**Kick-off: nanolitre pipetting robot with a five-plate deck**

Screening labs copy tiny samples from plate to plate. Washed needles carry traces over, so these labs want a fresh disposable tip for every transfer. We will build them a bench robot. It is a premium product: reliable volumes matter more than price.

**What it must do**
- Transfer 25 to 1,200 nL, in steps of 2 nL or finer, within 5 % at 100 nL.
- Hold five plates to ANSI/SLAS 1-2004 (127.76 x 85.48 mm, up to 19 mm tall) with 96, 384 or 1,536 wells.
- Serve a whole 16-well column of a 384-well plate at once, reaching 12 mm below the top of a 14.35 mm plate.
- Copy a 384-well plate between any two places in 15 minutes.
- Take plates by hand from above, with under 10 N, and always locate them alike.
- If power fails, keep hold of filled tips and let nothing drop onto a plate. The labs have no compressed air.

**The tip, which is fixed**
A 0.4 mm steel wire slides in a 0.8 mm polyethylene barrel 23 mm long, with 0.5 N of drag. The wire stands 7 mm out of the top. Barrels are welded to fold-down tabs on a 0.2 mm carrier tape, at 4.5 mm pitch (9 mm for 96 wells), with feed holes every 4.5 mm. With its tips flat, the tape is 32 mm wide. The supplier makes 160 m lengths, and the machine should take one whole.

**Where it stands**
- At rest: 900 mm wide, 550 deep and 750 high at most. The bench is 1.8 m long, and moving parts may use it.
- 30 kg at most, for two people to lift.
- 18 to 28 °C; wiped with 70 % ethanol. Drips must not reach mains parts.
- 100 to 240 V through an IEC C14 inlet; RS-232 on a 9-pin D-sub.

**Making it**
150 a year, in our instrument workshop. There is no budget for moulds or press tools, and two fitters assemble with hand tools.

The designer's answer:

**What the brief comes down to**

- A 0.4 mm wire displaces 0.126 mm² x 1 mm = 126 nL per mm. So 1,200 nL needs 9.55 mm of stroke, and 25 nL only 0.2 mm.
- Sixteen wires at 0.5 N each take 8 N to move.
- A 384-well plate is 24 sets of tips. Fifteen minutes gives 37 s a set.
- A 1,536-well plate has wells 2.25 mm apart, so plates may not lie loose.

**Layout: what moves**

1. **The plates travel and the tape stays put.** A travelling head would have to take the spool, its brake and the tape path along, or pay out tape over nearly 700 mm. The deck carries only plates.

2. **One row of five plates.** Two rows would add about 90 mm of deck and 90 mm of cross travel. The deck's swept width would grow from 140 to about 320 mm. Even using the 37 mm of base in front of it, the machine would be over 600 mm deep with its deck forward. 550 is allowed, and moving parts may only spread along the bench.

3. **Travel of ±342 mm.** Pockets are 144 mm apart. The furthest 1,536-well column lies 288 + 52.88 + 0.37 = 341.25 mm from the middle. The two carriages reach 46.5 mm each way, so the rail is 784 mm long and the deck 790. The tips always work above the carriages, where the overhanging deck sags least.

4. **Tipping.** Deck, rail and rack weigh about 5 kg. With 10 N of plates, their 58 N acts 166 mm outside the feet: 9.6 N m. The other 20 kg holds it down with 197 N x 0.176 m = 35 N m.

**Moving plates and head**

5. **Rack and pinion for the deck.** A screw of 4 mm lead at 600 rpm gives 40 mm/s. Two moves of 576 mm would take 29 of the 37 s. An 18-tooth, module 1 pinion moves 56.5 mm a turn, or 283 mm/s at 300 rpm: about 4 s. Each place is to be approached from one side, to take out tooth play.

6. **Short screws for the other axes.** The cross axis moves 14 mm on a 1 mm lead. The lift moves 25 mm on a 4 mm lead. Its sprung nut has 15 N mm of drag, and the head's back-driving torque is estimated at 8 N mm, so it should stay up without power.

7. **A sprung pusher in each pocket.** The 128.5 x 86.3 mm pocket leaves the plate about 0.8 mm of play. A pointed pin on a pivoted arm presses the plate into one corner. Its spring gives 2.6 N when loaded. The pin's cone lets the plate go straight down, with no latch to work.

**Getting tape to the wells**

8. **Toothed feed.** Friction rollers would slip, and the error would add up from set to set. Two 16-tooth sprockets, belted to one motor, advance 16 x 4.5 = 72 mm a turn: one turn, one set. A fixed baffle swings arriving tips down. A plough at the outlet swings spent ones back, clear of the plate.

9. **A 344 mm spool.** At 1.0 mm a layer it holds π(172² − 35²) / 1.0 = 89 m. A 160 m length would need a spool of about 457 mm. From the same lowest point, that brings the top to 791 mm, and 750 is allowed. I keep the height and miss the length.

**Holding and metering sixteen tips**

10. **Springs shut, a motor opens.** A clamp held by a motor or solenoid could let go in a power cut. The clamp spring's 66 N acts 39 mm above the lever's pivot, and the barrels lie 65.5 mm below it: 66 x 39 / 65.5 / 16 = 2.5 N each. A polyurethane strip shares the force.

11. **One leaf for each wire.** A rigid jaw would grip the thickest wires and miss others. Each 1.21 mm spring-steel leaf gives about 0.4 mm by itself at 2.3 N.

12. **One cam for clamp and jaw.** Its two rollers stand 1.0 mm from the jaw and 2.2 mm from the clamp lever, so the jaw opens first and shuts last. A geared stepper turns it half a turn between stops.

13. **A 1 mm lead screw for the pistons.** A common 200-step motor moves 0.005 mm, or 0.63 nL, a step. The nut is preloaded against backlash. The stroke is 10.5 mm.

**Making it, 150 a year**

- **Base:** sand-cast A356. A pattern is affordable and gives the arched shell in one piece. It asks for 2° draft, fillets and a milled bed.
- **Deck:** milled 6061, with all pockets cut in one set-up, and left bare.
- **Column plates, ribs, arm links, pushers:** laser-cut plate. Fits are drilled or reamed, never left to a cut edge.
- **Covers, spool well:** 1.52 mm 5052 sheet, laser-cut, folded or rolled, welded and powder-coated. The bulkhead stays bare for its earth bond.
- **Head plates, slide, lever, clamp bar:** milled 6061, anodised, with inside radii for ordinary cutters.
- **Sprockets, cam, pins, rollers:** turned.
- **Bought:** ball guides, steppers, lead screws, sensors, belt, bearings, 24 V supply, inlet and fasteners.

**Assembly**

1. Feet, cross rails, drive cover, saddle and cross drive go onto the base.
2. The right column plate follows with its lift rail, located by dowels.
3. The head is built on the bench. A length of tape phases the sprockets before their pulleys are locked. The head then runs onto its rail.
4. Lift drive, guide arm, cradles and left column plate.
5. Bulkhead with supply and board, then spool well, panels and covers.
6. The deck slides in from the side, and its end stops go on after it.
7. Spool and plates; then the pocket positions are taught.

**Check against the brief**

The model that follows has no screen and no hold-down yet. These two, the slack tape and the buyer's answer on the spool hold up its release.

| Target | Verdict |
|---|---|
| 25 to 1,200 nL | Met by stroke: 10.5 mm against 9.55 |
| Steps of 2 nL | Met at the screw: 0.63 nL; in the liquid to be tested |
| 5 % at 100 nL | To be tested |
| Five SLAS plates, 19 mm tall | Met: raised tips clear a 19 mm plate by 6 mm |
| 96, 384 and 1,536 wells | Travel reaches the end columns; aim in 1,536 wells to be tested |
| 16 wells at once | Met: 16 tips in a row, 4.5 mm apart like the wells |
| 12 mm reach | Met: 13.3 mm in a 14.35 mm plate, at the lift's lower stop. In the last columns beside a 19 mm plate the controller ends the dip at 12 mm, as the tape track comes down over that plate. The track lies 15 mm above the tips' mouths, and with a flat underside it would hit the plate by 19 − (14.35 − 12) − 15 = 1.65 mm. On the head plate's side its underside therefore steps up 2.5 mm, which leaves 2.5 − 1.65 = 0.85 mm. On the other side the baffle reaches 25 mm from the tips. At 28 mm it would miss such a plate by only 144 − 63.88 − 51.75 − 28 = 0.37 mm, and the pocket takes plates 128.5 − 127.76 = 0.74 mm longer |
| 15 minutes a plate | To be tested; long deck moves and dips take about 6 of 37 s |
| Plate in by hand under 10 N, located alike | Estimated 3.5 N; force and repeatability to be tested |
| Power failure | Tips held by springs; head's hold to be tested |
| No compressed air | Met: motors and springs do all the work |
| 160 m of tape | Missed: 89 m, unless layers nest to about 0.55 mm. Question to the buyer: would two spools of 80 m do? |
| 900 x 550 x 750 mm | Met: 790 x 472 x 678, before the screen is added |
| 1.8 m bench | Met: the deck sweeps 1,474 mm |
| 30 kg | Met by estimate: 25 kg, which leaves 5 kg for screen and lugs |
| 18 to 28 °C, ethanol, drips | Mains parts lie behind bulkhead and spool well; to be tested |
| Mains and serial connections | Met: 100 to 240 V supply on a C14 inlet, RS-232 on a 9-pin D-sub |
| No moulds or press tools | Met, but the base needs a casting pattern and a core box |
| Assembly with hand tools | Met: dowels, pins, the cam's bearing and self-clinching fasteners, 30 in all, need a bench press. Each sits in a single piece, so the workshop presses them in before the pieces reach the fitters |
| Premium price | Not costed |

**Weak spots, all still open**

- The guide arm rests on its stop in use and takes up no slack. The tape that a dip of the head draws off bows out in the open when the head rises. Its spring and the tape's pull both press it against that stop. The spring must push the other way, matched to the tape's pull (39 / 172 = 0.23 N from the brake's 39 N mm on a full spool), and the arm's swing must take up a whole dip.
- There is no guard or interlock. The deck can push with 0.4 N m / 9 mm = 44 N, so the sweep must be kept clear. An interlocked screen round the head must keep hands from the tips and stop all motors when opened; its gap for passing plates, and any nip along the sweep, have to be worked out.
- With the deck fully out, about 45 N pressed on its end would lift the far feet. The base must be bolted to the bench. Its lugs, and the deck's ball guides, which then take the whole load, have to be worked out for someone leaning on the deck.

design.py (build123d, millimetres) builds the pieces and their assembly, and ends with product, the parts list, where each made piece names the folder of its shop programs. Its other words: bodies: what moves as one, the first standing still; joins: how the copies of a body hold; joints: a tree, each at 0 in the pose drawn; stops: copies that meet at the end of a range; couples: gears, screws, belts and cables; followers: pushed along until they touch; springs: their two ends; order: each copy with the way it comes from, and how far; show: about six seconds of the product at work; bends: pressed aside as the other moves; carries: the load of its use; yearly: how many are made in a year; spec: the ratings, loads, sizes and flows of such a product; harnesses: wires and cables with their ends, holds and runs, cut to length; tolerances: datums, sizes and fits that matter, by piece. Part 1 of 4:

FILE: design.py
"""Nanolitre pipetting robot: tape-fed positive-displacement tips over a five-plate deck."""
from functools import cache
from itertools import pairwise
from math import cos, pi, radians, sin, tan

from build123d import *


# The front of the machine is +x and the deck runs along y. Base and column pieces have their origin
# on the bench under the deck's middle; deck, head, spool and arm pieces at that group's datum.
UP, DOWN, FRONT, REAR, LEFT, RIGHT = (0, 0, 1), (0, 0, -1), (1, 0, 0), (-1, 0, 0), (0, -1, 0), (0, 1, 0)
BOTH, CUT = (-1, 1), Mode.SUBTRACT
SKIN, PANEL, SHEET, PLATE = 1.52, 1.9, 3.04, 7.94  # stock thicknesses
BEND_R, FILM = 2, 0.2
CAST_EDGE, CUT_EDGE, BAFFLE_EDGE = 1, 0.3, 0.2  # edge breaks
PITCH = {2: 0.4, 2.5: 0.45, 3: 0.5, 4: 0.7, 5: 0.8}
CLEARANCE = {2: 2.2, 2.5: 2.9, 3: 3.4, 4: 4.5}
COUNTERBORE = {2.5: 5.2, 3: 6.2, 4: 8}
SHOULDER_SCREWS = {4: (3, 4.5, 7, 3, 2), 6: (5, 9.5, 10, 4.5, 3)}  # thread, its length; head, its height; key (6: ISO 7379)

# Base and drive cover
FOOT_H, BASE_X, BASE_Y, BASE_EDGE, BASE_CROWN = 8, (-238, 101), 195, 27, 62
BASE_R = (BASE_Y**2 + (BASE_CROWN - BASE_EDGE) ** 2) / (2 * (BASE_CROWN - BASE_EDGE))
BASE_WALL, BASE_DRAFT = 8, 2
BED_Z, BED_UNDER, BED_Y, BED_FRONT = 51, 41, 65, 85  # machined bed
BED_WINDOWS = [(4, 66, -38, 25), (-215, -180, -30, 10)]  # for the deck motor and its cables
FIXTURE_D, FIXTURE_HOLES = 5.5, [(x, s * 112) for x in (-190, 50) for s in BOTH]  # through pillars that bolt the casting to the mill
FEET = [(x, s * 176, FOOT_H) for x in (-219, 82) for s in BOTH]
HOOD_X, HOOD_Y, HOOD_EDGE, HOOD_SLOPE, HOOD_R = (-92, 84), 168, 61, 11, 820

# Column and covers
COLUMN_X, COLUMN_Y, COLUMN_TOP = (-303.5, -102), 55.5, 590
COLUMN_OUT, COLUMN_MID = COLUMN_Y + PLATE, COLUMN_Y + PLATE / 2
COVER_X, COVER_Y, COVER_Z = (-304, -99), 138.5, (11, 594)
COVER_KNEE, COVER_TURN, COVER_R, COVER_LIP = -203.5, 16, 580, (-94, 56)
SEAM_Z, SEAM = 292, 0.8  # between the two front panels, level with the top of the head's window
COVER_SCREW_X, RIB_Z, RIB_SPINE = (-295, -109), (99, 498), 10
LENS_Y, LENS_X, LENS_W, LENS_Z = (-94, -74), -109, 5, 580
BULKHEAD_X, POST_L = COLUMN_X[0] - PANEL, 60
BACK_X, BACK_Y, BACK_TOP = BULKHEAD_X - POST_L - SKIN, 127, 583
SOCKET_X, SOCKET_Z, INLET_Y, SERIAL_Y = BACK_X + 2.5, 38, -60, 70
SUPPLY_Z, BOARD_Z, BOARD_SIZE, BOARD_T = 235, 170, (190, 100), 1.6
BOARD_HOLES = [(x, s * 45) for x in (-90, 0, 90) for s in BOTH]
GROMMETS, EARTH_STUDS, COVER_STUD = [(y, 60) for y in (0, 30)], [(-95, 95), (95, 95), (-95, 135)], (95, 200)
SHELF_Z, MOUNT_T = 278, 8

# The board's plugs, pin by pin
MOTORS, SENSES, COILS = ("DECK", "CROSS", "PISTON", "CAM", "FEED", "LIFT"), ("DECK", "CROSS", "PISTON", "TIP", "LIFT"), ("A1", "A2", "B1", "B2")
LEADS = {**{f"{m.lower()} motor": [f"{m}_{coil}" for coil in COILS] for m in MOTORS}, **{f"{s.lower()} sensor": ["SENSOR_24V", "GND", f"{s}_SENSE"] for s in SENSES},
         "ready lamp": ["READY_LAMP", "GND"], "fault lamp": ["FAULT_LAMP", "GND"], "supply": ["VIN", "GND"], "socket": ["RS232_TX", "RS232_RX", "GND"]}
SERVED = {"J1": ["supply"], "J2": ["socket"], "J3": ["deck motor", "deck sensor"], "J4": ["cross motor", "cross sensor"],
          "J5": ["piston motor", "cam motor", "feed motor", "piston sensor", "tip sensor"], "J6": ["lift motor", "lift sensor"], "J7": ["ready lamp", "fault lamp"]}
PLUGS = {ref: [net for name in units for net in LEADS[name]] for ref, units in SERVED.items()}

# Spool and guide arm
SPOOL_X, SPOOL_Z, SPOOL_D, SPOOL_Y, JOURNAL_D = -181, 506, 344, 21, 12
FLANGE_T, CORE_D = 3, 69.85  # the flanges stand 36 apart for a tape 32 wide over its tips
SIGHT_HOLES, SIGHT_ROWS, SIGHT_START = range(51, 148, 24), 5, 38
CRADLE_T = 16
WELL_BACK, WELL_R, WELL_FLOOR, WELL_FRONT = -179, 180, -190, 25.5  # from the spool's axis
BRAKE_T, BRAKE_ANGLE, BRAKE_FREE, FELT = 0.3, 13.5, 6, 3  # 0.75 N on the rims gives 39 N mm of drag
ARM_R, ARM_W, ARM_T, ARM_START, ARM_STEP, ARM_SWING = 184, 20, 6.35, -19, -8.4, 10
ARM_Y, ARM_SHAFT_D, ARM_SPRING_X = 18, 7.938, 29  # 5/16 inch shaft
ARM_OUT = ARM_Y + ARM_T

# Deck; pockets to ANSI/SLAS 1-2004 (SBS nest)
DECK_Z, DECK_W, DECK_L, DECK_T = 112, 126, 790, 17
NEST_W, NEST_L, NEST_DEPTH, NEST_R, NEST_LEAD_IN, NEST_PITCH = 86.3, 128.5, 7, 1.7, 3.5, 144
NESTS = [k * NEST_PITCH for k in range(-2, 3)]
SBS_W, SBS_L, WELL_PITCH = 85.48, 127.76, 4.5
PUSHER_X, PUSHER_PIN, PUSHER_PIN_D, PUSHER_TAIL, PUSHER_T, PUSHER_SWING = 52, (-8.3, 64.3), 9, -64, 4.76, 3.5
CHANNEL_Z = -9  # pusher channel under the deck
WINDOW_W = 24  # a finger reaches each pusher through the front edge
MODULE, PINION_TEETH, PINION_X, RACK_BAR, RACK_L = 1, 18, 41, 9.525, 730
RACK_X, RACK_GAPS = PINION_X - MODULE * PINION_TEETH / 2, 231
RACK_BACK, DATUM_H = RACK_X + MODULE - RACK_BAR, 1.5  # ribs on deck and saddle locate rack, rail and blocks
PINION_HUB, PINION_L, PINION_SCREW = 5.5, 11.5, 3.2
WIDE, NARROW = (24, 8.5, 40, 46, 14, 28, 15), (9, 6.5, 20, 40, 10, 15, 16)  # guides: rail w, h; block w, l; height; holes
BLOCK_THREAD = {WIDE: 3.6, NARROW: 3}
SADDLE_TOP, SADDLE_UNDER, SADDLE_X, SADDLE_Y = DECK_Z - DECK_T - WIDE[4], BED_Z + WIDE[4], 65, 48
CROSS_Z, CROSS_MOTOR_X, DECK_MOTOR_Z = (SADDLE_TOP + SADDLE_UNDER) / 2, -104, 70
BAR_X, BAR_Z = 73, 93.5
DECK_TRAVEL, CROSS_RANGE, LIFT_RANGE, PISTON_RANGE = 342, (-13, 1), (-24, 1), (0, 10.5)
STOP_D, STOP_SEAT, STOP_THREAD = 8, 7.98, {8: 1.25}  # the stops bear a stalled lead screw
BUFFER_X, BUFFER_Y, BUFFER_Z, BUFFER_D, BUFFER_L = -32, 26, 88.5, 10, 8
LEAD, LEAD_D, LEAD_L, NUT_HOLES, NUT_FLANGE = 1, 6, 50, 8.5, 3.5
LIFT_LEAD = 4  # 40 mm/s at 600 rpm; stalled, the head presses down with 145 N at most

# Head; its datum is the middle of the tip row, on the underside of the tape
HEAD_X, HEAD_Z = -9, 150
TIPS = [(k - 7.5) * WELL_PITCH for k in range(16)]
ROW_END = TIPS[-1] + 0.5  # beyond it the next tip lies swung aside, clear of the plate
BARREL_D, BARREL_L, WIRE_D, WIRE_L, MOUTH_Z = 0.8, 23, 0.4, 30, -20
FOLD_Y, FOLD_R, TAPE_WAY = 1, 0.4, (-20, 12.3)  # the tape's way takes it with its tips lying flat
RAMP_X, PLOUGH_Z, PLOUGH_ANGLE, FEED_RAISE = (33.3, 39.8), 1.4, 40, 6  # the slide rises clear of the wires for a feed
NOSE_LEAD_IN = 0.5  # guides the shutting clamp bar past the plough's nose
TRACK_T, KEEPER_T, BAFFLE_T, BAFFLE_Z = 5, 4, 0.61, 1.5
TRACK_STEP, TRACK_BACK_T = 25, 2.5  # from this step back the track passes over a 19 mm plate in the next pocket
PAD, PAD_L, PAD_Y, PAD_Z = 3, 76, 2, -2.5  # the clamp strip, into which the tabs sink 0.1
WALL_Y, WALL_T, WALL_TOP = 32, 9.5, 98
WALL_BACK = WALL_Y + WALL_T
BRIDGE_X, BRIDGE_Y = 82, -26
BRIDGE_MID, HEAD_END = BRIDGE_X + WALL_T / 2, BRIDGE_X + WALL_T
FEED = len(TIPS) * WELL_PITCH  # one turn of the sprockets brings one set of tips
SPROCKET_R, SPROCKET_X, SPROCKET_Y, TOOTH_T = FEED / (2 * pi), 15 * WELL_PITCH, 6.4, 1.2
SPROCKET_Z, DRUM_R = SPROCKET_R + FILM / 2, 10.6  # the lying wires pass under the drum
SHOE_R, SHOE_BACK, SHOE_TOP = SPROCKET_R + 0.6, -BRIDGE_X - 1.5, 23
BELT_TAKE_UP = 1  # each way
WHEELS = [(-SPROCKET_X, SPROCKET_Z), (SPROCKET_X, SPROCKET_Z), (SPROCKET_X, SPROCKET_Z + 43.2)]  # for a belt of 360
SCREW_Y, SLIDE_Y, LUG_HALF, LUG_Z, SLIDE_TOP = 10, (14, 22), 6.3, (56, 66), 80
CAM_Y, CAM_Z, CAM_THROW, CAM_X = -15, 83, 1.5, (-21.5, -15.2)
CAM_D, CAM_LOBES, CAM_L, CAM_SLOT_R = (18.5, 13.95, 9.95), (2.8, 8, 20), 26, 5.2  # collar and roller seats, and where they end
CAM_SCREW = sum(CAM_LOBES[:2]) / 2
CAM_ROLLERS = {"Jaw roller": (14.03, 19, 5), "Clamp roller": (10.03, 13, 12.4)}  # bore, outside, length
JAW_GAP, CLAMP_GAP = 1, 2.2  # to the resting cam: the jaw opens first and shuts last
LEVER_W, LEVER_Y, LEVER_PIVOT_Z, CLAMP_SPRING_Z = 11.8, (-30, -24), 63, 102
LEVER_PIVOT_D, PIVOT_LUG_L = 6, 12
JAW_PIVOT, JAW_HALF, JAW_Z, JAW_SPRING, JAW_TAIL = (3.5, 42), 39, (39, 50), (-10.7, 75), (-14.7, -6.7)
RELIEF_W, RELIEF_DEPTH = 7.5, 0.7  # the open jaw's back passes the lead screw
GRIPPER_T, STRIP_L, STRIP_T, STRIP_Y = 1.21, 76, 1.5, 1.62  # at 2.3 N a gripper springs 0.4 and its wire sinks 0.08 into the strip
GRIPPER_Y, GRIPPER_TOP = -WIRE_D / 2, 48.5  # a ledge on the jaw keeps the grippers square
LIFT_X, LIFT_Y, LIFT_RAIL_X, LIFT_STOP = -165, 14, -150, (-118, 180)


def seat(point, way, x_dir=None):
    """A place at point whose z axis points along way."""
    return Location(Plane(point, x_dir=x_dir, z_dir=way))


def cover_y(x):
    """Half width of the column over the straight front part of the side covers."""
    return COVER_Y - (x - COVER_KNEE) * tan(radians(COVER_TURN))


def on_arm(step, out=0):
    """A point of the arm's arc, so many hole steps from the roller, seen from the arm's pivot."""
    a, pivot = radians(ARM_START + step * ARM_STEP), radians(ARM_START + 7 * ARM_STEP)
    return (ARM_R + out) * cos(a) - ARM_R * cos(pivot), (ARM_R + out) * sin(a) - ARM_R * sin(pivot)


def points(place, *local):
    """Points given in a part's own frame, as they lie with the part at place."""
    return [tuple((place * Pos(p)).position) for p in local]


def square(across, along, z):
    """A pattern of four holes."""
    return [(i * across / 2, j * along / 2, z) for i in BOTH for j in BOTH]


# Where the groups and the bought units lie
ORIGIN, DECK, HEAD, SPOOL = Location(), Pos(0, 0, DECK_Z), Pos(HEAD_X, 0, HEAD_Z), Pos(SPOOL_X, 0, SPOOL_Z)
ARM = SPOOL * Pos(Vector(ARM_R, 0, 0).rotate(Axis.Y, -ARM_START - 7 * ARM_STEP))
ARM_PIVOT = (ARM.position.X, ARM.position.Z)
CROSS_MOTOR, CROSS_NUT = seat((CROSS_MOTOR_X, 0, CROSS_Z), FRONT, UP), seat((-SADDLE_X, 0, CROSS_Z), REAR, RIGHT)
LIFT_MOTOR, LIFT_NUT = seat((LIFT_X, LIFT_Y, SHELF_Z), DOWN, REAR), seat((LIFT_X - HEAD_X, LIFT_Y, 111), UP, RIGHT)
PISTON_MOTOR, PISTON_NUT = seat((0, SCREW_Y, WALL_TOP + MOUNT_T), DOWN, LEFT), seat((0, SCREW_Y, LUG_Z[1]), UP, RIGHT)
DECK_MOTOR = seat((PINION_X, 0, DECK_MOTOR_Z), UP, REAR)
CAM_MOTOR = seat((CAM_X[0], CAM_Y, CAM_Z), FRONT, LEFT)
FEED_MOTOR = seat((WHEELS[2][0], WALL_Y, WHEELS[2][1]), RIGHT, UP)
PINION, CAM = DECK_MOTOR * Pos(0, 0, 9.5), CAM_MOTOR * Pos(0, 0, 6.8)
JAW_ROLLER, CLAMP_ROLLER = (CAM * Pos(CAM_THROW, 0, z + 0.2) for z in CAM_LOBES[:2])
PULLEYS = [seat((x, WALL_BACK + 0.8, z), RIGHT, UP) for x, z in WHEELS]
SPROCKETS = [seat((x, SPROCKET_Y, z), RIGHT, UP) for x, z in WHEELS[:2]]
BEARINGS = [seat((x, y, z), way) for x, z in WHEELS[:2] for y, way in ((WALL_Y, LEFT), (WALL_BACK, RIGHT))]
CROSS_RAILS = [seat((-48, s * 28, BED_Z), UP, RIGHT) for s in BOTH]
CROSS_BLOCKS = [Pos(7, 0, 0) * rail for rail in CROSS_RAILS]
DECK_RAIL = seat((0, 0, -DECK_T), DOWN, FRONT)
DECK_BLOCKS = [DECK * Pos(0, s * 23.5, 0) * DECK_RAIL for s in BOTH]
LIFT_RAIL = seat((LIFT_RAIL_X, COLUMN_Y, 187), LEFT, FRONT)
LIFT_BLOCKS = [seat((LIFT_RAIL_X - HEAD_X, COLUMN_Y, z), LEFT, FRONT) for z in (25, 72)]
PISTON_RAIL, PISTON_BLOCK = seat((0, WALL_Y, 41), LEFT, FRONT), seat((0, WALL_Y, 36), LEFT, FRONT)
RAIL_HOLES = {"cross": (-20, 20), "deck": range(-360, 361, 80), "lift": (-40, 0, 40), "piston": (-20, 0, 20)}
PUSHER_TURNS = [0, 0, 0, 1.68, 0]  # the fourth is pressed back by its plate
PUSHER_SEATS = [Pos(PUSHER_X, y, CHANNEL_Z) for y in NESTS]
PUSHERS = [p * Pos(0, 0, -5) * Rot(0, 0, -turn) for p, turn in zip(PUSHER_SEATS, PUSHER_TURNS)]
PUSHER_SPRINGS = [seat((31, y + PUSHER_TAIL, CHANNEL_Z - 2.6), FRONT) for y in NESTS]
LEVER_PIVOT = seat((6, CAM_Y, LEVER_PIVOT_Z), REAR)
CAM_BEARING = seat((LEVER_PIVOT.position.X, CAM_Y, CAM_Z), FRONT)
CLAMP_SPRING, GRIP_SPRING = seat((0, -4, CLAMP_SPRING_Z), LEFT), seat((JAW_SPRING[0], 20.5, JAW_SPRING[1]), LEFT)
ARM_SPRING = Pos(ARM_PIVOT[0] + ARM_SPRING_X, 0, SHELF_Z - 3)
SPRINGS = {  # wire, outside, active coils, free length, fitted length
    "Pusher spring": (0.4, 4, 12, 19.5, 15), "Loaded pusher spring": (0.4, 4, 12, 19.5, 13.1),  # one spring at two fitted lengths
    "Clamp spring": (1.2, 6, 13, 27, 22.5), "Jaw spring": (1, 6, 15, 29.5, 22.5),  # music wire: 66 N and 38 N
    "Arm spring": (1.2, 12, 10, 60, ARM_PIVOT[1] - 5 - (SHELF_Z - 3))}
CROSS_STOP, LIFT_PIN = Pos(-8, 0, 40), seat((LIFT_STOP[0], COLUMN_OUT, LIFT_STOP[1]), RIGHT)
ARM_STOP = on_arm(6, 2.35)
ARM_PINS = {s: ARM * seat((ARM_STOP[0], s * COLUMN_OUT, ARM_STOP[1]), (0, s, 0)) for s in BOTH}
PISTON_STOP, CAM_STOP = seat((18, WALL_BACK, 38), RIGHT), CAM_MOTOR * Pos(0, CAM_SLOT_R, 2.4)
BUFFERS = [seat((BUFFER_X, s * BUFFER_Y, BUFFER_Z), (0, s, 0)) for s in BOTH]
JAW_PINS = [seat((s * JAW_HALF, *JAW_PIVOT), (s, 0, 0)) for s in BOTH]
COLUMN_DOWELS = [Pos(x, COLUMN_MID, BED_Z) for x in (-202, -132)]  # each dowel's middle, pointing out of the piece that it is pressed into
RAIL_DOWELS = [LIFT_RAIL * Pos(-WIDE[0] / 2 - 1.5, s * 55, -2.5) for s in BOTH]
PIVOT_DOWELS = [seat((x, WALL_Y, 75), LEFT) for x in (17, 56)]
CAM_DOWELS = [seat((sum(CAM_X) / 2, WALL_Y, z), LEFT) for z in (68, 84)]
BRAKE = SPOOL * Rot(0, 45, 0) * Pos(0, 0, -WELL_R)
BRAKE_PAD = BRAKE * Rot(0, -BRAKE_ANGLE, 0) * Pos(WELL_R * sin(radians(BRAKE_ANGLE)), 0, BRAKE_T)
CROSS_SENSOR, DECK_SENSOR, LIFT_SENSOR = seat((-80, -29, CROSS_Z), FRONT), seat((27, -29, SADDLE_TOP + 0.5), UP), seat((-137, 8, 264), DOWN)
PISTON_SENSOR, TIP_SENSOR = seat((-15.5, 18, CAM_Z), FRONT), seat((71, -14, 12), DOWN)
BOARD = seat((BULKHEAD_X + 10, 0, BOARD_Z), FRONT, UP)
SUPPLY = seat((BULKHEAD_X, 0, SUPPLY_Z), REAR, UP)
INLET, SERIAL = seat((SOCKET_X, INLET_Y, SOCKET_Z), REAR, RIGHT), seat((SOCKET_X, SERIAL_Y, SOCKET_Z), REAR, RIGHT)
JACK_POSTS = [SERIAL * Pos(s * 12.5, 0, 1) for s in BOTH]
LAMPS = [Pos(LENS_X + 5, y, LENS_Z - 1) for y in LENS_Y]
MOUNTS = [(on, seat(at, face, along)) for on, at, face, along in (  # for cable ties
    ("Deck motor-1", (PINION_X - 21, 0, 37), REAR, RIGHT), ("Base-1", (-70, 40, BED_UNDER), DOWN, REAR), ("Base-1", (-160, -10, BED_UNDER), DOWN, REAR),
    ("Motor plate-1", (27, -5, HEAD_Z + WALL_TOP + MOUNT_T), UP, (-1, -1, 0)), ("Rear bridge-1", (-94, BRIDGE_Y, 235), LEFT, REAR),
    *[("Left column plate-1", (x, -COLUMN_Y, z), RIGHT, REAR) for x, z in ((-185, 85), (-185, 205), (-225, 295))],
    ("Left cover-1", (-112, SKIN / cos(radians(COVER_TURN)) - cover_y(-112), 540), (-sin(radians(COVER_TURN)), cos(radians(COVER_TURN)), 0), DOWN),
    *[("Left column plate-1", (x, -COLUMN_OUT, z), LEFT, DOWN) for x, z in ((-200, 410), (-240, 285))],
    ("Bulkhead-1", (BULKHEAD_X, 8, 105), REAR, DOWN), ("Base-1", (-228, -15, BED_Z), UP, REAR),
    *[("Bulkhead-1", (BULKHEAD_X, y, z), REAR, UP) for y, z in ((-55, 70), (-26, 120))])]


class Screws:
    """Like screws that hold one piece to another: their heads face along way, and grip is the length that they pass through."""
    KINDS, sets = {"Cap": "ISO4762", "Button": "ISO7380", "Sunk": "ISO10642"}, []

    def __init__(self, kind, d, length, grip, way, at, group=ORIGIN):
        self.kind, self.d, self.length, self.grip, self.way, self.group = kind, d, length, grip, way, group
        self.piece, self.seats = f"{kind} screw M{d}x{length}", [seat(p, way) for p in at]
        first = 1 + sum(len(s.seats) for s in Screws.sets if s.piece == self.piece)
        self.copies = [f"{self.piece}-{first + k}" for k in range(len(at))]
        self.step = {"put": self.copies, "from": way, "travel": length + 2}
        Screws.sets.append(self)


def rail_screws(rails, holes, way, group=ORIGIN):
    return Screws("Cap", 4, 10, 4, way, [p for rail in rails for p in points(rail, *[(0, y, 4) for y in RAIL_HOLES[holes]])], group)


def block_screws(blocks, guide, length, grip, way, group=ORIGIN):
    return Screws("Cap", 3, length, grip, way, [p for b in blocks for p in points(b, *square(*guide[5:], guide[4] + grip))], group)


def motor_screws(motor, way, group=ORIGIN):
    return Screws("Cap", 3, 8, 4.5, way, points(motor, *square(31, 31, 4.5)), group)  # NEMA 17


def nut_screws(nut, way, group=ORIGIN):
    return Screws("Cap", 3, 8, NUT_FLANGE, way, points(nut, *[(s * NUT_HOLES, 0, NUT_FLANGE) for s in BOTH]), group)


COLUMN_SCREWS = {s: Screws("Cap", 4, 16, 8, DOWN, [(x, s * COLUMN_MID, BED_Z - 8) for x in (-220, -185, -150, -115)]) for s in BOTH}
SHELF_SCREWS = {s: Screws("Cap", 4, 16, PLATE, (0, s, 0), [(x, s * COLUMN_OUT, SHELF_Z - 4) for x in (-182, -114)]) for s in BOTH}
SHAFT_SCREWS = {s: Screws("Cap", 4, 16, PLATE, (0, s, 0), [(ARM_PIVOT[0], s * COLUMN_OUT, ARM_PIVOT[1])]) for s in BOTH}
RIB_SCREWS = {s: Screws("Cap", 4, 16, RIB_SPINE, (0, s, 0), [(x, s * (COLUMN_OUT + RIB_SPINE), z) for z in RIB_Z for x in (-270, -140)]) for s in BOTH}
CRADLE_SCREWS = {s: Screws("Cap", 4, 22, CRADLE_T, (0, -s, 0), [(x, s * (COLUMN_Y - CRADLE_T), 515) for x in (-205, -125)]) for s in BOTH}
COVER_SCREWS = {s: [Screws("Button", 4, 10, SKIN, way, [(x, s * y, z) for z in RIB_Z]) for x, y, way in (
    (COVER_SCREW_X[0], COVER_Y, (0, s, 0)),
    (COVER_SCREW_X[1], cover_y(COVER_SCREW_X[1]), (sin(radians(COVER_TURN)), s * cos(radians(COVER_TURN)), 0)))] for s in BOTH}  # heads on the skin
BACK_SCREWS = Screws("Button", 4, 10, SKIN, REAR, [(BACK_X, s * COLUMN_MID, z) for s in BOTH for z in (125, 330, 540)])
POSTS = [Pos(SKIN + POST_L, 0, 0) * s for s in BACK_SCREWS.seats]
FRONT_SCREWS = Screws("Button", 3, 8, SKIN, FRONT, [(COLUMN_X[1] + SKIN, s * COLUMN_MID, z) for s in BOTH for z in (110, 255, 305, 480)])
HOOD_REAR_SCREWS = Screws("Button", 3, 8, SKIN, UP, [(-81, s * 7, BED_Z + SKIN) for s in BOTH])
HOOD_FRONT_SCREWS = Screws("Button", 3, 8, SKIN, UP, [(62, s * 44, BED_Z + SKIN) for s in BOTH])
CROSS_RAIL_SCREWS, LIFT_RAIL_SCREWS = rail_screws(CROSS_RAILS, "cross", UP), rail_screws([LIFT_RAIL], "lift", LEFT)
DECK_RAIL_SCREWS = rail_screws([DECK_RAIL], "deck", DOWN, DECK)
PISTON_RAIL_SCREWS = Screws("Cap", 3, 8, 3, LEFT, points(PISTON_RAIL, *[(0, y, 3) for y in RAIL_HOLES["piston"]]), HEAD)
CROSS_BLOCK_SCREWS, DECK_BLOCK_SCREWS = block_screws(CROSS_BLOCKS, WIDE, 12, 9, UP), block_screws(DECK_BLOCKS, WIDE, 12, 9, DOWN)
LIFT_BLOCK_SCREWS = block_screws(LIFT_BLOCKS, WIDE, 8, 5, LEFT, HEAD)
PISTON_BLOCK_SCREWS = block_screws([PISTON_BLOCK], NARROW, 8, 5.5, LEFT, HEAD)
CROSS_MOTOR_SCREWS, DECK_MOTOR_SCREWS = motor_screws(CROSS_MOTOR, FRONT), motor_screws(DECK_MOTOR, UP)
LIFT_MOTOR_SCREWS, PISTON_MOTOR_SCREWS = motor_screws(LIFT_MOTOR, DOWN), motor_screws(PISTON_MOTOR, DOWN, HEAD)
CAM_MOTOR_SCREWS = Screws("Cap", 2.5, 6, 3.5, FRONT, points(CAM_MOTOR, *square(23, 23, 3.5)), HEAD)  # NEMA 11
FEED_MOTOR_SCREWS = Screws("Cap", 2.5, 14, WALL_T + 0.5, RIGHT, points(FEED_MOTOR, *square(23, 23, WALL_T + 0.5)), HEAD)  # on washers
CROSS_NUT_SCREWS, LIFT_NUT_SCREWS, PISTON_NUT_SCREWS = nut_screws(CROSS_NUT, REAR), nut_screws(LIFT_NUT, UP, HEAD), nut_screws(PISTON_NUT, UP, HEAD)
CROSS_BRACKET_SCREWS = Screws("Cap", 4, 16, 9, UP, [(CROSS_MOTOR_X + 4, s * 43, BED_Z + 9) for s in BOTH])
BAR_BRACKET_SCREWS = Screws("Cap", 4, 10, 4, UP, [(59, s * 36, SADDLE_TOP + 4) for s in BOTH])
BUFFER_POST_SCREWS = Screws("Cap", 4, 16, 8, UP, [(BUFFER_X, s * 6, SADDLE_TOP + 8) for s in BOTH])
DECK_STOP_SCREWS = Screws("Cap", 4, 16, 8, DOWN, [(BUFFER_X, s * (DECK_TRAVEL + BUFFER_Y + BUFFER_L + 5), -DECK_T - 8) for s in BOTH], DECK)
BAR_SCREWS = Screws("Button", 4, 10, SHEET, UP, [(BAR_X, s * 18, BAR_Z + SHEET) for s in BOTH])
RACK_SCREWS = Screws("Cap", 3, 16, RACK_BAR, DOWN, [(RACK_X - 5, y, -DECK_T - RACK_BAR) for y in range(-350, 351, 140)], DECK)
FLANGE_SCREWS = {s: Screws("Button", 4, 10, FLANGE_T, (0, s, 0), [(18 * cos(radians(a)), s * SPOOL_Y, 18 * sin(radians(a))) for a in (90, 210, 330)], SPOOL) for s in BOTH}
WELL_SCREWS = {s: Screws("Button", 3, 8, SKIN, (0, -s, 0), [(x, s * (COLUMN_Y - SKIN), z) for x, z in ((-288, 560), (-235, 455))]) for s in BOTH}
BRAKE_HOLES = [(-9, 0), (-20, 0)]
BRAKE_SCREWS = Screws("Button", 3, 5, BRAKE_T + SKIN, tuple(BRAKE.z_axis.direction), points(BRAKE, *[(*at, BRAKE_T) for at in BRAKE_HOLES]))
LINK_SCREWS = {s: Screws("Cap", 3, 12, ARM_T, (0, s, 0), [(on_arm(6.5, r)[0], s * ARM_OUT, on_arm(6.5, r)[1]) for r in (-4, 4)], ARM) for s in BOTH}
TRACK_SCREWS = Screws("Sunk", 3, 10, TRACK_BACK_T, DOWN, [(x, WALL_Y + WALL_T / 2, -TRACK_BACK_T) for x in (-50, 8, 50)], HEAD)
KEEPER_SCREWS = Screws("Sunk", 3, 10, TRACK_T, DOWN, [(x, 18.5, -TRACK_T) for x in (-22, 28)], HEAD)
SHOE_SCREWS = Screws("Cap", 3, 16, WALL_T, RIGHT, [(SHOE_BACK + 3.3, WALL_BACK, 3.5)], HEAD)
GRIPPER_SCREWS = Screws("Cap", 2, 6, GRIPPER_T, LEFT, [(x, GRIPPER_Y - GRIPPER_T, GRIPPER_TOP - 2.5) for x in TIPS], HEAD)
REAR_BRIDGE_SCREWS = Screws("Cap", 4, 16, WALL_T, RIGHT, [(-BRIDGE_MID, WALL_BACK, z) for z in (28, 85)], HEAD)
FRONT_BRIDGE_SCREWS = Screws("Cap", 4, 16, WALL_T, RIGHT, [(BRIDGE_MID, WALL_BACK, z) for z in (10, 52)], HEAD)
PIVOT_BLOCK_SCREWS = Screws("Cap", 4, 16, WALL_T, RIGHT, [(x, WALL_BACK, 82) for x in (22, 52)], HEAD)
CAM_BRACKET_SCREWS = Screws("Cap", 3, 16, WALL_T, RIGHT, [(sum(CAM_X) / 2, WALL_BACK, z) for z in (76, 92)], HEAD)
MOTOR_PLATE_SCREWS = Screws("Cap", 4, 16, MOUNT_T, UP, [(x, WALL_Y + WALL_T / 2, WALL_TOP + MOUNT_T) for x in (-9, 14, 37)], HEAD)
NUT_BLOCK_SCREWS = Screws("Cap", 4, 16, 8, UP, [(x, WALL_Y + WALL_T / 2, WALL_TOP + 8) for x in (-162, -130)], HEAD)
PISTON_BAR_SCREWS = Screws("Cap", 3, 16, 8, RIGHT, [(s * 28, SLIDE_Y[1], 16) for s in BOTH], HEAD)
LEVER_SCREWS = Screws("Cap", 2.5, 12, 6, LEFT, [(x, LEVER_Y[0], z) for x, z in ((-2.8, 17), (2.8, 17), (0, 8))], HEAD)
SENSOR_BRACKET_SCREWS = Screws("Cap", 3, 16, 8, LEFT, [(54, -18, z) for z in (82, 92)], HEAD)
CHUTE_SCREWS = Screws("Cap", 3, 12, 7, FRONT, [(7 - BRIDGE_X, y, z) for y in (-23, 18) for z in (40, 106)], HEAD)
BAFFLE_SCREWS = Screws("Cap", 2.5, 6, BAFFLE_T, UP, [(s * 56, BRIDGE_Y - 4, BAFFLE_Z + BAFFLE_T) for s in BOTH], HEAD)
KNOBS = [seat((s * BRIDGE_MID, BRIDGE_Y - 8, 8), LEFT) for s in BOTH]
BOARD_SCREWS = Screws("Button", 3, 8, BOARD_T, FRONT, points(BOARD, *[(x, y, BOARD_T) for x, y in BOARD_HOLES]))
SUPPLY_SCREWS = Screws("Button", 3, 5, PANEL, FRONT, points(SUPPLY, *[(13.5, s * 16.5, -PANEL) for s in BOTH]))


# Sketch planes and the features that many pieces share
def at_x(x):
    return Plane.YZ.offset(x)


def at_y(y):
    return Plane.XZ.offset(-y)


def at_z(z):
    return Plane.XY.offset(z)


def outline(corners, mode=Mode.ADD):
    """A polygon of (u, v) or (u, v, corner radius)."""
    face = Face(Wire.make_polygon([c[:2] for c in corners]))
    for u, v, radius in (c for c in corners if c[2:] and c[2]):
        face = face.fillet_2d(radius, [face.vertices().sort_by_distance((u, v, 0))[0]])
    add(face, mode=mode)


def mirrored(half):
    """The corners of an outline that is symmetric about u = 0."""
    return half + [(-u, *rest) for u, *rest in reversed(half) if u]


def span(u0, u1, v0, v1, radius=0, mode=Mode.ADD):
    outline([(u0, v0, radius), (u1, v0, radius), (u1, v1, radius), (u0, v1, radius)], mode)


def disc(d, *centres, mode=Mode.ADD):
    with Locations(*centres):
        Circle(d / 2, mode=mode)


def slot(a, b, width, mode=CUT):
    SlotArc(Edge.make_line(a, b), width, mode=mode)


def stop_slot(a, b, pin, mode=CUT):
    """A slot whose ends stop a pin with its centre at a and at b."""
    play = (Vector(b) - Vector(a)).normalized() * 0.5
    slot(Vector(a) + play, Vector(b) - play, pin + 1, mode)


def faces_of(line, t):
    """Both faces of a bent sheet whose metal lies left of the line through (u, v, inside radius)."""
    normals = [(Vector(b[:2]) - Vector(a[:2])).normalized().rotate(Axis.Z, 90) for a, b in pairwise(line)]
    near, far = [], []
    for (u, v, *r), a, b in zip(line, normals[:1] + normals, normals + normals[-1:]):
        other, turns_left = Vector(u, v) + (a + b) * (t / (1 + a.dot(b))), a.cross(b).Z > 0
        near.append((u, v, *[k + t * turns_left for k in r]))
        far.append((other.X, other.Y, *[k + t * (not turns_left) for k in r]))
    return near, far


def folded(line, t):
    near, far = faces_of(line, t)
    outline(near + far[::-1])


def break_edges(sheet, t, size, *welded):
    """Breaks a sheet's cut edges on both sides; screw holes, and the seams to the welded pieces, stay square. Size 0 leaves it as cut."""
    narrow = sheet.faces().filter_by(lambda f: f.area < 0.6 * t * f.outer_wire().length)
    cut = set(narrow.edges()) & set((sheet.faces() - narrow).edges())
    if size:
        free = sheet.edges().filter_by(lambda e: e in cut and not e.is_closed and all(w.distance_to(e @ 0.5) > 0.1 for w in welded))
        chamfer(free.sort_by(SortBy.LENGTH), size)


def rod(d, z0, z1, places=(ORIGIN,), mode=Mode.ADD):
    with Locations(*[p * Pos(0, 0, (z0 + z1) / 2) for p in places]):
        Cylinder(d / 2, abs(z1 - z0), mode=mode)


def bore(d, z0, z1, places=(ORIGIN,)):
    rod(d, z0, z1, places, CUT)


def clear(*sets, sunk=0):
    """Clearance holes, counterbored if the heads are sunk."""
    for s in sets:
        bore(CLEARANCE[s.d], 0.5, -s.grip - 0.1, s.seats)
        if sunk:
            bore(COUNTERBORE[s.d], 0, sunk, s.seats)


def thread(d, z0, tip, places):
    """A blind thread for a screw that reaches down to tip, with room for the tap."""
    bore(d, z0, tip - 1.6 * PITCH[d], places)
    bore(d - PITCH[d], z0, tip - 3.2 * PITCH[d], places)


def tap(*sets, through=0):
    for s in sets:
        if through:
            bore(s.d, -s.grip, -s.grip - through, s.seats)
        else:
            thread(s.d, -s.grip, -s.length, s.seats)


def dowel_seats(places):
    bore(2.98, 3, -11, places)


def dowel_holes(places):
    bore(3.02, 0, 6.5, places)


def sensor_hole(place):
    bore(5, 5, -30, [place])  # M5 x 0.5


# Base and deck drive
def arch(offset=0, mode=Mode.ADD):
    disc(2 * (BASE_R + offset), (0, BASE_CROWN - BASE_R), mode=mode)


def base_block(inset):
    with BuildPart() as p:
        with BuildSketch(at_z(FOOT_H)):
            span(BASE_X[0] + inset, BASE_X[1] - inset, inset - BASE_Y, BASE_Y - inset, 4)
            if inset:
                with Locations(*[f[:2] for f in FEET]):
                    RectangleRounded(30, 30, 4, mode=CUT)
                disc(12, *FIXTURE_HOLES, mode=CUT)
        extrude(amount=BASE_CROWN - FOOT_H + 1, taper=BASE_DRAFT)
        with BuildSketch(Plane.YZ):
            arch(-inset)
        extrude(amount=300, both=True, mode=Mode.INTERSECT)
        if inset:
            with BuildSketch(Plane.YZ):
                outline(mirrored([(BED_Y + 4, BED_UNDER, 10), (BED_Y + 40, BASE_CROWN)]))
            extrude(amount=300, both=True, mode=CUT)
            walls, roof = (set(p.faces().filter_by(lambda f: low < f.normal_at().Z < high).edges()) for low, high in ((0, 0.1), (0.1, 2)))
            fillet(walls & roof, 3)
        else:
            fillet(p.faces().sort_by(SortBy.AREA)[-1].edges(), 1.5)
    return p.part


def make_base():
    with BuildPart() as p:
        add(base_block(0) - base_block(BASE_WALL))
        chamfer(p.faces().group_by(Axis.Z)[0].sort_by(SortBy.AREA)[-1].edges(), CAST_EDGE)  # the rim that it is carried by
        with BuildSketch(at_z(BED_Z)):
            span(BASE_X[0] - 20, BED_FRONT, -BED_Y, BED_Y, 9)
        extrude(amount=20, mode=CUT)
        with BuildSketch(at_z(BED_Z)):
            for window in BED_WINDOWS:
                span(*window, 7)
        extrude(amount=-20, mode=CUT)
        chamfer(p.edges(Select.LAST).filter_by(Plane.XY), CAST_EDGE)  # cables pass these edges
        bore(FIXTURE_D, FOOT_H, BASE_CROWN, [Pos(at) for at in FIXTURE_HOLES])
        dowel_seats(COLUMN_DOWELS)
        clear(*COLUMN_SCREWS.values(), sunk=4)
        tap(CROSS_BRACKET_SCREWS, HOOD_REAR_SCREWS, HOOD_FRONT_SCREWS, through=11)
        bore(STOP_SEAT, 0, 12, [CROSS_STOP])
        thread(5, 0, -8, [seat(f, DOWN) for f in FEET])
        mouths = p.edges().filter_by(GeomType.CIRCLE).filter_by(lambda e: e.is_closed and e.radius < 5)
        chamfer([e for e in mouths if round(e.arc_center.Z, 2) in (FOOT_H, BED_UNDER)], CUT_EDGE)
        tap(CROSS_RAIL_SCREWS, through=11)  # these hold it while its underside is milled
    return p.part


HOOD_LINE = mirrored([(HOOD_Y, 37.5), (HOOD_Y, HOOD_EDGE, BEND_R), (0, HOOD_EDGE + HOOD_Y * tan(radians(HOOD_SLOPE)), HOOD_R)])


def make_drive_cover(edge=CUT_EDGE):
    with BuildPart() as p:
        with BuildSketch(at_x(HOOD_X[0])):
            folded(HOOD_LINE, SKIN)
        extrude(amount=HOOD_X[1] - HOOD_X[0])
        with BuildSketch(at_z(HOOD_EDGE)):
            span(HOOD_X[0] - 10, SADDLE_X + 3, -SADDLE_Y - 2, SADDLE_Y + 2, 3)
        extrude(amount=30, mode=CUT)
        break_edges(p.part, SKIN, edge, make_front_cheek(), make_rear_cheek())
    return p.part


def drive_cheek(x, foot, half):
    """An end wall of the drive cover, with a foot folded onto the bed."""
    with BuildPart() as p:
        with BuildSketch(at_x(x)):
            outline(faces_of(HOOD_LINE, SKIN)[1])
            arch(1, CUT)
        extrude(amount=SKIN)
        with BuildSketch(Plane.XZ):
            folded(foot, SKIN)
        extrude(amount=half, both=True)
    return p.part


def make_front_cheek():
    with BuildPart() as p:
        add(drive_cheek(HOOD_X[1] - SKIN, [(56, BED_Z), (HOOD_X[1], BED_Z, BEND_R), (HOOD_X[1], 66)], 50))
        with BuildSketch(at_z(BED_Z)):
            span(40, 68, -38, 38, 2)
        extrude(amount=SKIN, mode=CUT)
        clear(HOOD_FRONT_SCREWS)
    return p.part


def make_rear_cheek():
    with BuildPart() as p:
        add(drive_cheek(HOOD_X[0], [(HOOD_X[0], 66), (HOOD_X[0], BED_Z, BEND_R), (-75, BED_Z)], 13))
        with BuildSketch(at_x(HOOD_X[0])):
            span(-44, 44, 67, 90, 3)
        extrude(amount=SKIN, mode=CUT)
        clear(HOOD_REAR_SCREWS)
    return p.part


def make_cross_bracket():
    with BuildPart() as p:
        with BuildSketch(at_x(CROSS_MOTOR_X)):
            outline(mirrored([(48, BED_Z), (48, BED_Z + 9), (35, BED_Z + 9, 3.5), (35, 95, 3)]))
            disc(22.2, (0, CROSS_Z), mode=CUT)
        extrude(amount=MOUNT_T)
        clear(CROSS_MOTOR_SCREWS, sunk=4)
        clear(CROSS_BRACKET_SCREWS)
        sensor_hole(CROSS_SENSOR)
    return p.part


def make_saddle():
    with BuildPart() as p:
        with BuildSketch(at_z(SADDLE_UNDER)):
            span(-SADDLE_X, SADDLE_X, -SADDLE_Y, SADDLE_Y, 3)
            stop_slot(*[(CROSS_STOP.position.X - end, 0) for end in CROSS_RANGE], STOP_D)
        extrude(amount=SADDLE_TOP - SADDLE_UNDER)
        with BuildSketch(at_z(SADDLE_TOP)):
            span(-WIDE[2] / 2 - 3, -WIDE[2] / 2, -SADDLE_Y, SADDLE_Y)
        extrude(amount=DATUM_H)
        with BuildSketch(at_z(DECK_MOTOR_Z)), Locations((PINION_X, 0)):
            RectangleRounded(43.5, 43.5, 4.5)
        extrude(amount=-10, mode=CUT)
        bore(22.03, 0, 12, [DECK_MOTOR])
        clear(CROSS_BLOCK_SCREWS, DECK_BLOCK_SCREWS, DECK_MOTOR_SCREWS, sunk=8)
        bore(10.2, 0, -26, [CROSS_NUT])
        tap(CROSS_NUT_SCREWS, BAR_BRACKET_SCREWS, BUFFER_POST_SCREWS)
        sensor_hole(DECK_SENSOR)  # it lies dry under the rack, and finds home at the rack's end
    return p.part


def make_bar_bracket():
    """Roofs the pinion; what drains from the pockets runs along its gutter and out onto the drive cover."""
    rear, roof, gutter = RACK_X + 2, BAR_Z - 1, SADDLE_TOP + 8
    with BuildPart() as p:
        with BuildSketch(Plane.XZ):
            outline([(rear, SADDLE_TOP), (79, SADDLE_TOP), (79, BAR_Z), (64, BAR_Z), (64, gutter), (54, gutter), (54, roof),
                     (rear + 1.5, roof), (rear + 1.5, BAR_Z), (rear, BAR_Z)])
        extrude(amount=SADDLE_Y + 7, both=True)
        with BuildSketch(at_z(roof - 1)):
            span(20, PINION_X + 11.5, -11.5, 11.5, 7)
        extrude(amount=-15, mode=CUT)
        clear(BAR_BRACKET_SCREWS, sunk=4)
        tap(BAR_SCREWS, through=13)
    return p.part


def make_buffer_post():  # the deck's steel stops meet its two buffers end on
    with BuildPart() as p:
        with BuildSketch(at_z(SADDLE_TOP)):
            span(BUFFER_X - 7, BUFFER_X + 7, -BUFFER_Y, BUFFER_Y, 1)
        extrude(amount=BUFFER_Z + BUFFER_D / 2 - SADDLE_TOP)
        clear(BUFFER_POST_SCREWS, sunk=5)
        thread(4, 0, -10, BUFFERS)
    return p.part


def make_drilled_bar(edge=CUT_EDGE):
    with BuildPart() as p:
        with BuildSketch(at_z(BAR_Z)):
            outline([(64.5, -76, 3), (78, -76, 2), (80, -130, 1.5), (84, -130, 1.5), (82, -70), (82, 150), (77, 205, 3), (64.5, 205, 3)])
            disc(7, *[(BAR_X - 1, y) for y in (-66, -50, -34, 0, *range(34, 179, 16))], mode=CUT)
        extrude(amount=SHEET)
        if edge:
            chamfer(p.faces().filter_by(Axis.Z).edges(), edge)
        clear(BAR_SCREWS)
    return p.part


def make_pinion():
    pitch_r, angle = MODULE * PINION_TEETH / 2, radians(20)
    base_r, root_r, tip_r = pitch_r * cos(angle), pitch_r - 1.25 * MODULE, pitch_r + MODULE
    start = (pi * MODULE / 2 + 0.04) / (2 * pitch_r) - (tan(angle) - angle)
    rolls = [k / 4 * (((tip_r + 0.1) / base_r) ** 2 - 1) ** 0.5 for k in range(5)]
    flank = [(base_r * (cos(start + t) + t * sin(start + t)), base_r * (sin(start + t) - t * cos(start + t))) for t in rolls]
    with BuildPart() as p:
        rod(14, 0, PINION_HUB)
        rod(2 * tip_r, PINION_HUB, PINION_L)
        with BuildSketch(mode=Mode.PRIVATE) as gap:
            with BuildLine():
                Polyline((root_r, 0), (root_r, 0.45), flank[0])
                Spline(flank)
                Polyline(flank[-1], (tip_r + 1, 0))
                mirror(about=Plane.XZ)
            make_face()
        with BuildSketch(at_z(PINION_HUB)), PolarLocations(0, PINION_TEETH, 180 / PINION_TEETH):
            add(gap.sketch)
        extrude(amount=PINION_L, mode=CUT)
        bore(5.01, 0, PINION_L)
        bore(3, 0, 8, [seat((0, 0, PINION_SCREW), FRONT)])
    return p.part


def make_rack():
    half, slope = pi * MODULE / 4 + 0.01, tan(radians(20))
    with BuildPart() as p:
        with BuildSketch(at_z(-DECK_T)):
            span(RACK_BACK, RACK_X + MODULE, -RACK_L / 2, RACK_L / 2)
            with Locations((RACK_X, 0)), GridLocations(0, pi * MODULE, 1, RACK_GAPS):
                outline([(x * MODULE, s * (half + x * MODULE * slope)) for x, s in ((-1.25, -1), (1.2, -1), (1.2, 1), (-1.25, 1))], CUT)
        extrude(amount=-RACK_BAR)
        clear(RACK_SCREWS)
    return p.part


def make_deck():
    pin_ends = [Vector(PUSHER_PIN).rotate(Axis.Z, -a) + Vector(PUSHER_X, 0) for a in (0, PUSHER_SWING)]
    with BuildPart() as p:
        with BuildSketch():
            RectangleRounded(DECK_W, DECK_L, 9)
        extrude(amount=-DECK_T)
        fillet(p.edges().group_by(Axis.Z)[-1], 2)
        with BuildSketch(), Locations(*[(0, y) for y in NESTS]):
            RectangleRounded(NEST_W, NEST_L, NEST_R)
        extrude(amount=-NEST_DEPTH, mode=CUT)
        chamfer([e for w in p.faces().sort_by(Axis.Z)[-1].inner_wires() for e in w.edges()], NEST_LEAD_IN)
        with BuildSketch(at_z(-DECK_T)):
            span(WIDE[0] / 2, RACK_BACK, -RACK_L / 2, RACK_L / 2)
        extrude(amount=-DATUM_H)
        with BuildSketch(at_z(CHANNEL_Z)):
            span(37, 59, -366, 362, 4.5)
            with Locations(*[(0, y + PUSHER_TAIL) for y in NESTS]):
                span(50, 70, -WINDOW_W / 2, WINDOW_W / 2)
        extrude(amount=-DECK_T, mode=CUT)
        underside = [e for f in p.faces().filter_by(Axis.Z).group_by(Axis.Z)[1] for e in f.outer_wire().edges()]
        windows = p.edges().group_by(Axis.X)[-1].filter_by(lambda e: abs(e.bounding_box().max.Z - CHANNEL_Z) < 0.01)
        chamfer(underside + windows, CUT_EDGE)
        with BuildSketch(), Locations(*[(0, y) for y in NESTS]):
            stop_slot(*pin_ends, PUSHER_PIN_D, Mode.ADD)
        extrude(amount=CHANNEL_Z, mode=CUT)
        bore(4.4, 0, 10, PUSHER_SPRINGS)
        thread(3, 0, -4.5, [s * Rot(180, 0, 0) for s in PUSHER_SEATS])
        tap(DECK_RAIL_SCREWS, RACK_SCREWS, DECK_STOP_SCREWS)
    return p.part


def make_pusher():
    (x, y), tail = PUSHER_PIN, PUSHER_TAIL
    with BuildPart() as p:
        with BuildSketch():
            outline([(5, tail + 8, 2), (5, 12), (x + 5, y + 4.5, 3), (x - 5, y + 4.5, 3), (x - 5, y - 5), (-5, 10), (-5, tail + 16), (-8, tail + 7),
                     (-8, tail - 5, 1), (10, tail - 5, 2), (10, tail + 8, 2)])
            span(-9, -6, tail - 2.4, tail + 2.4, mode=CUT)
            disc(4.03, (0, 0), mode=CUT)
            disc(2.98, PUSHER_PIN, mode=CUT)
        extrude(amount=PUSHER_T)
    return p.part


def make_pusher_pin():
    """A cone for the pusher's nose: its point stands outside the pocket's corner, and its foot reaches every plate corner from R1.6 to R4.8"""
    r = PUSHER_PIN_D / 2
    with BuildPart() as p:
        with BuildSketch(Plane.XZ):
            outline([(0, -4.5), (1.2, -4.5), (1.5, -4.2), (1.5, 0), (r, 0), (r, 3.4), (0.25, 10.5), (0, 10.5)])
        revolve(axis=Axis.Z)
    return p.part


# Column
def column_plate(side):
    with BuildPart() as p:
        with BuildSketch(at_y(side * COLUMN_MID)):
            span(*COLUMN_X, BED_Z, COLUMN_TOP)
            span(-288, -195, 112, 262, 15, CUT)
        extrude(amount=PLATE / 2, both=True)
        clear(SHELF_SCREWS[side], SHAFT_SCREWS[side])
        tap(RIB_SCREWS[side], CRADLE_SCREWS[side], WELL_SCREWS[side], through=PLATE)
        tap(COLUMN_SCREWS[side], FRONT_SCREWS)
        thread(4, -PANEL, -9, POSTS)
        bore(STOP_D, 0, -PLATE, [ARM_PINS[side]])
    return p.part


def make_left_column_plate():
    return column_plate(-1)


def make_right_column_plate():
    with BuildPart() as p:
        add(column_plate(1))
        tap(LIFT_RAIL_SCREWS, through=PLATE)
        bore(STOP_D, 0, -PLATE, [LIFT_PIN])
        dowel_seats(RAIL_DOWELS)
        dowel_holes(COLUMN_DOWELS)
    return p.part

def make_shelf():
    with BuildPart() as p:
        with BuildSketch(at_z(SHELF_Z)):
            span(-190, -104, -COLUMN_Y, COLUMN_Y)
            disc(22.2, (LIFT_X, LIFT_Y), mode=CUT)
        extrude(amount=-MOUNT_T)
        clear(LIFT_MOTOR_SCREWS, sunk=4)
        tap(*SHELF_SCREWS.values())
        bore(12.8, 0, 4, [ARM_SPRING])
        sensor_hole(LIFT_SENSOR)
    return p.part


def column_front():
    with BuildPart() as p:
        with BuildSketch(at_x(COLUMN_X[1])):
            outline(mirrored([(COLUMN_Y, 98, 2), (COLUMN_Y, 79), (COLUMN_OUT + 1, 79), (COLUMN_OUT + 1, 530, 2), (ARM_OUT + 6, 530, 2), (ARM_OUT + 6, 320, 2)]))
            outline(mirrored([(49, 118, 3), (49, SEAM_Z)]), CUT)
            span(0, 58.5, 148, 218, 3, CUT)  # passes the belt on its way in
        extrude(amount=SKIN)
        clear(FRONT_SCREWS)
    return p.part


def make_front_panel():
    return split(column_front(), at_z(SEAM_Z), Keep.TOP)


def make_lower_panel():
    return split(column_front(), at_z(SEAM_Z - SEAM), Keep.BOTTOM)


def make_bulkhead():
    with BuildPart() as p:
        with BuildSketch(Plane.XZ):
            folded([(SOCKET_X, 62), (SOCKET_X, 12, BEND_R), (COLUMN_X[0], 12, BEND_R), (COLUMN_X[0], BACK_TOP - 3)], PANEL)
        extrude(amount=BACK_Y - 4, both=True)
        with BuildSketch(at_x(BULKHEAD_X)):
            span(-COLUMN_Y - 0.2, COLUMN_Y + 0.2, 371, 600)  # the spool well fills it
            disc(12, *GROMMETS)
            disc(4, *EARTH_STUDS)
            disc(4.2, *[(s.position.Y, s.position.Z) for s in BOARD_SCREWS.seats])
        extrude(amount=PANEL, mode=CUT)
        with BuildSketch(Plane(INLET)):
            Rectangle(47.4, 27.6)
        with BuildSketch(Plane(SERIAL)):
            outline(mirrored([(8.7, -5.7, 3.3), (10.7, 5.7, 3.3)]))  # IEC 60807-3, shell E, mounted from the front
        extrude(amount=-PANEL, mode=CUT)
        bore(4.5, 0, -PANEL, POSTS)
        bore(3.2, 0, -5, JACK_POSTS)
        clear(SUPPLY_SCREWS)
    return p.part


BACK_LINE = [(COVER_X[0], BACK_Y), (BACK_X, BACK_Y, BEND_R), (BACK_X, -BACK_Y, BEND_R), (COVER_X[0], -BACK_Y)]
COVER_LINE = [(COVER_X[0], -BACK_Y - 0.7), (COVER_X[0], -COVER_Y, BEND_R), (COVER_KNEE, -COVER_Y, COVER_R),
              (COVER_X[1], -cover_y(COVER_X[1]), BEND_R), (COVER_LIP[0], -COVER_LIP[1])]


def make_rear_cover(edge=CUT_EDGE):
    with BuildPart() as p:
        with BuildSketch(at_z(COVER_Z[0])):
            folded(BACK_LINE, SKIN)
        extrude(amount=BACK_TOP - COVER_Z[0])
        with BuildSketch(at_x(BACK_X)):
            span(-95, 95, 19, 57, 3)  # over the sockets
            disc(4, COVER_STUD)
        extrude(amount=SKIN, mode=CUT)
        break_edges(p.part, SKIN, edge, make_rear_cap())
        clear(BACK_SCREWS)
    return p.part


def make_rear_cap():
    with BuildPart() as p:
        with BuildSketch(at_z(BACK_TOP)):
            outline(faces_of(BACK_LINE, SKIN)[1])
            span(-356, -290, -SPOOL_Y - 6, SPOOL_Y + 6, 5, CUT)
        extrude(amount=-SKIN)
    return p.part


@cache
def side_cover(edge):
    with BuildPart() as p:
        with BuildSketch(at_z(COVER_Z[0])):
            folded(COVER_LINE, SKIN)
        extrude(amount=COVER_Z[1] - COVER_Z[0])
        with BuildSketch(Plane.XZ):
            outline([(BASE_X[0] - 1, 0), (-80, 0), (-80, 53.5), (-104, 53.5), (-170, 48.8, 400), (BASE_X[0] - 1, 46.5, 1)])
        extrude(amount=BASE_Y, mode=CUT)
        with BuildSketch(at_x(-102)):
            outline([(-102, 53.5), (-50, 53.5), (-50, 61.5)])
        extrude(amount=10, mode=CUT)
        break_edges(p.part, SKIN, edge, side_cap())
        clear(*COVER_SCREWS[-1])
    return p.part


def side_cap():
    with BuildPart() as p:
        with BuildSketch(at_z(COVER_Z[1])):
            inside = faces_of(COVER_LINE, SKIN)[1]
            outline(inside[1:] + [(inside[0][0], inside[-1][1])])
        extrude(amount=-SKIN)
    return p.part


def notched(plain):
    """With the two notches for the lamp lenses."""
    with BuildPart() as p:
        add(plain)
        with BuildSketch(at_z(LENS_Z)):
            for y in LENS_Y:
                span(LENS_X, -90, y - LENS_W / 2 - 0.05, y + LENS_W / 2 + 0.45)
        extrude(amount=20, mode=CUT)
    return p.part


def make_left_cover(edge=CUT_EDGE):
    return notched(side_cover(edge))


def make_left_cap():
    return notched(side_cap())


def make_right_cover(edge=CUT_EDGE):
    return side_cover(edge).mirror(Plane.XZ)


def make_right_cap():
    return side_cap().mirror(Plane.XZ)


def make_lamp_lens():
    with BuildPart() as p:
        with BuildSketch(Plane.XZ):
            outline([(0, 0), (13, 0), (13, 15.5, 1.5), (0, 15.5)])
        extrude(amount=LENS_W / 2, both=True)
        bore(3.1, 0, 5, [Pos(5, 0, 0)])
    return p.part
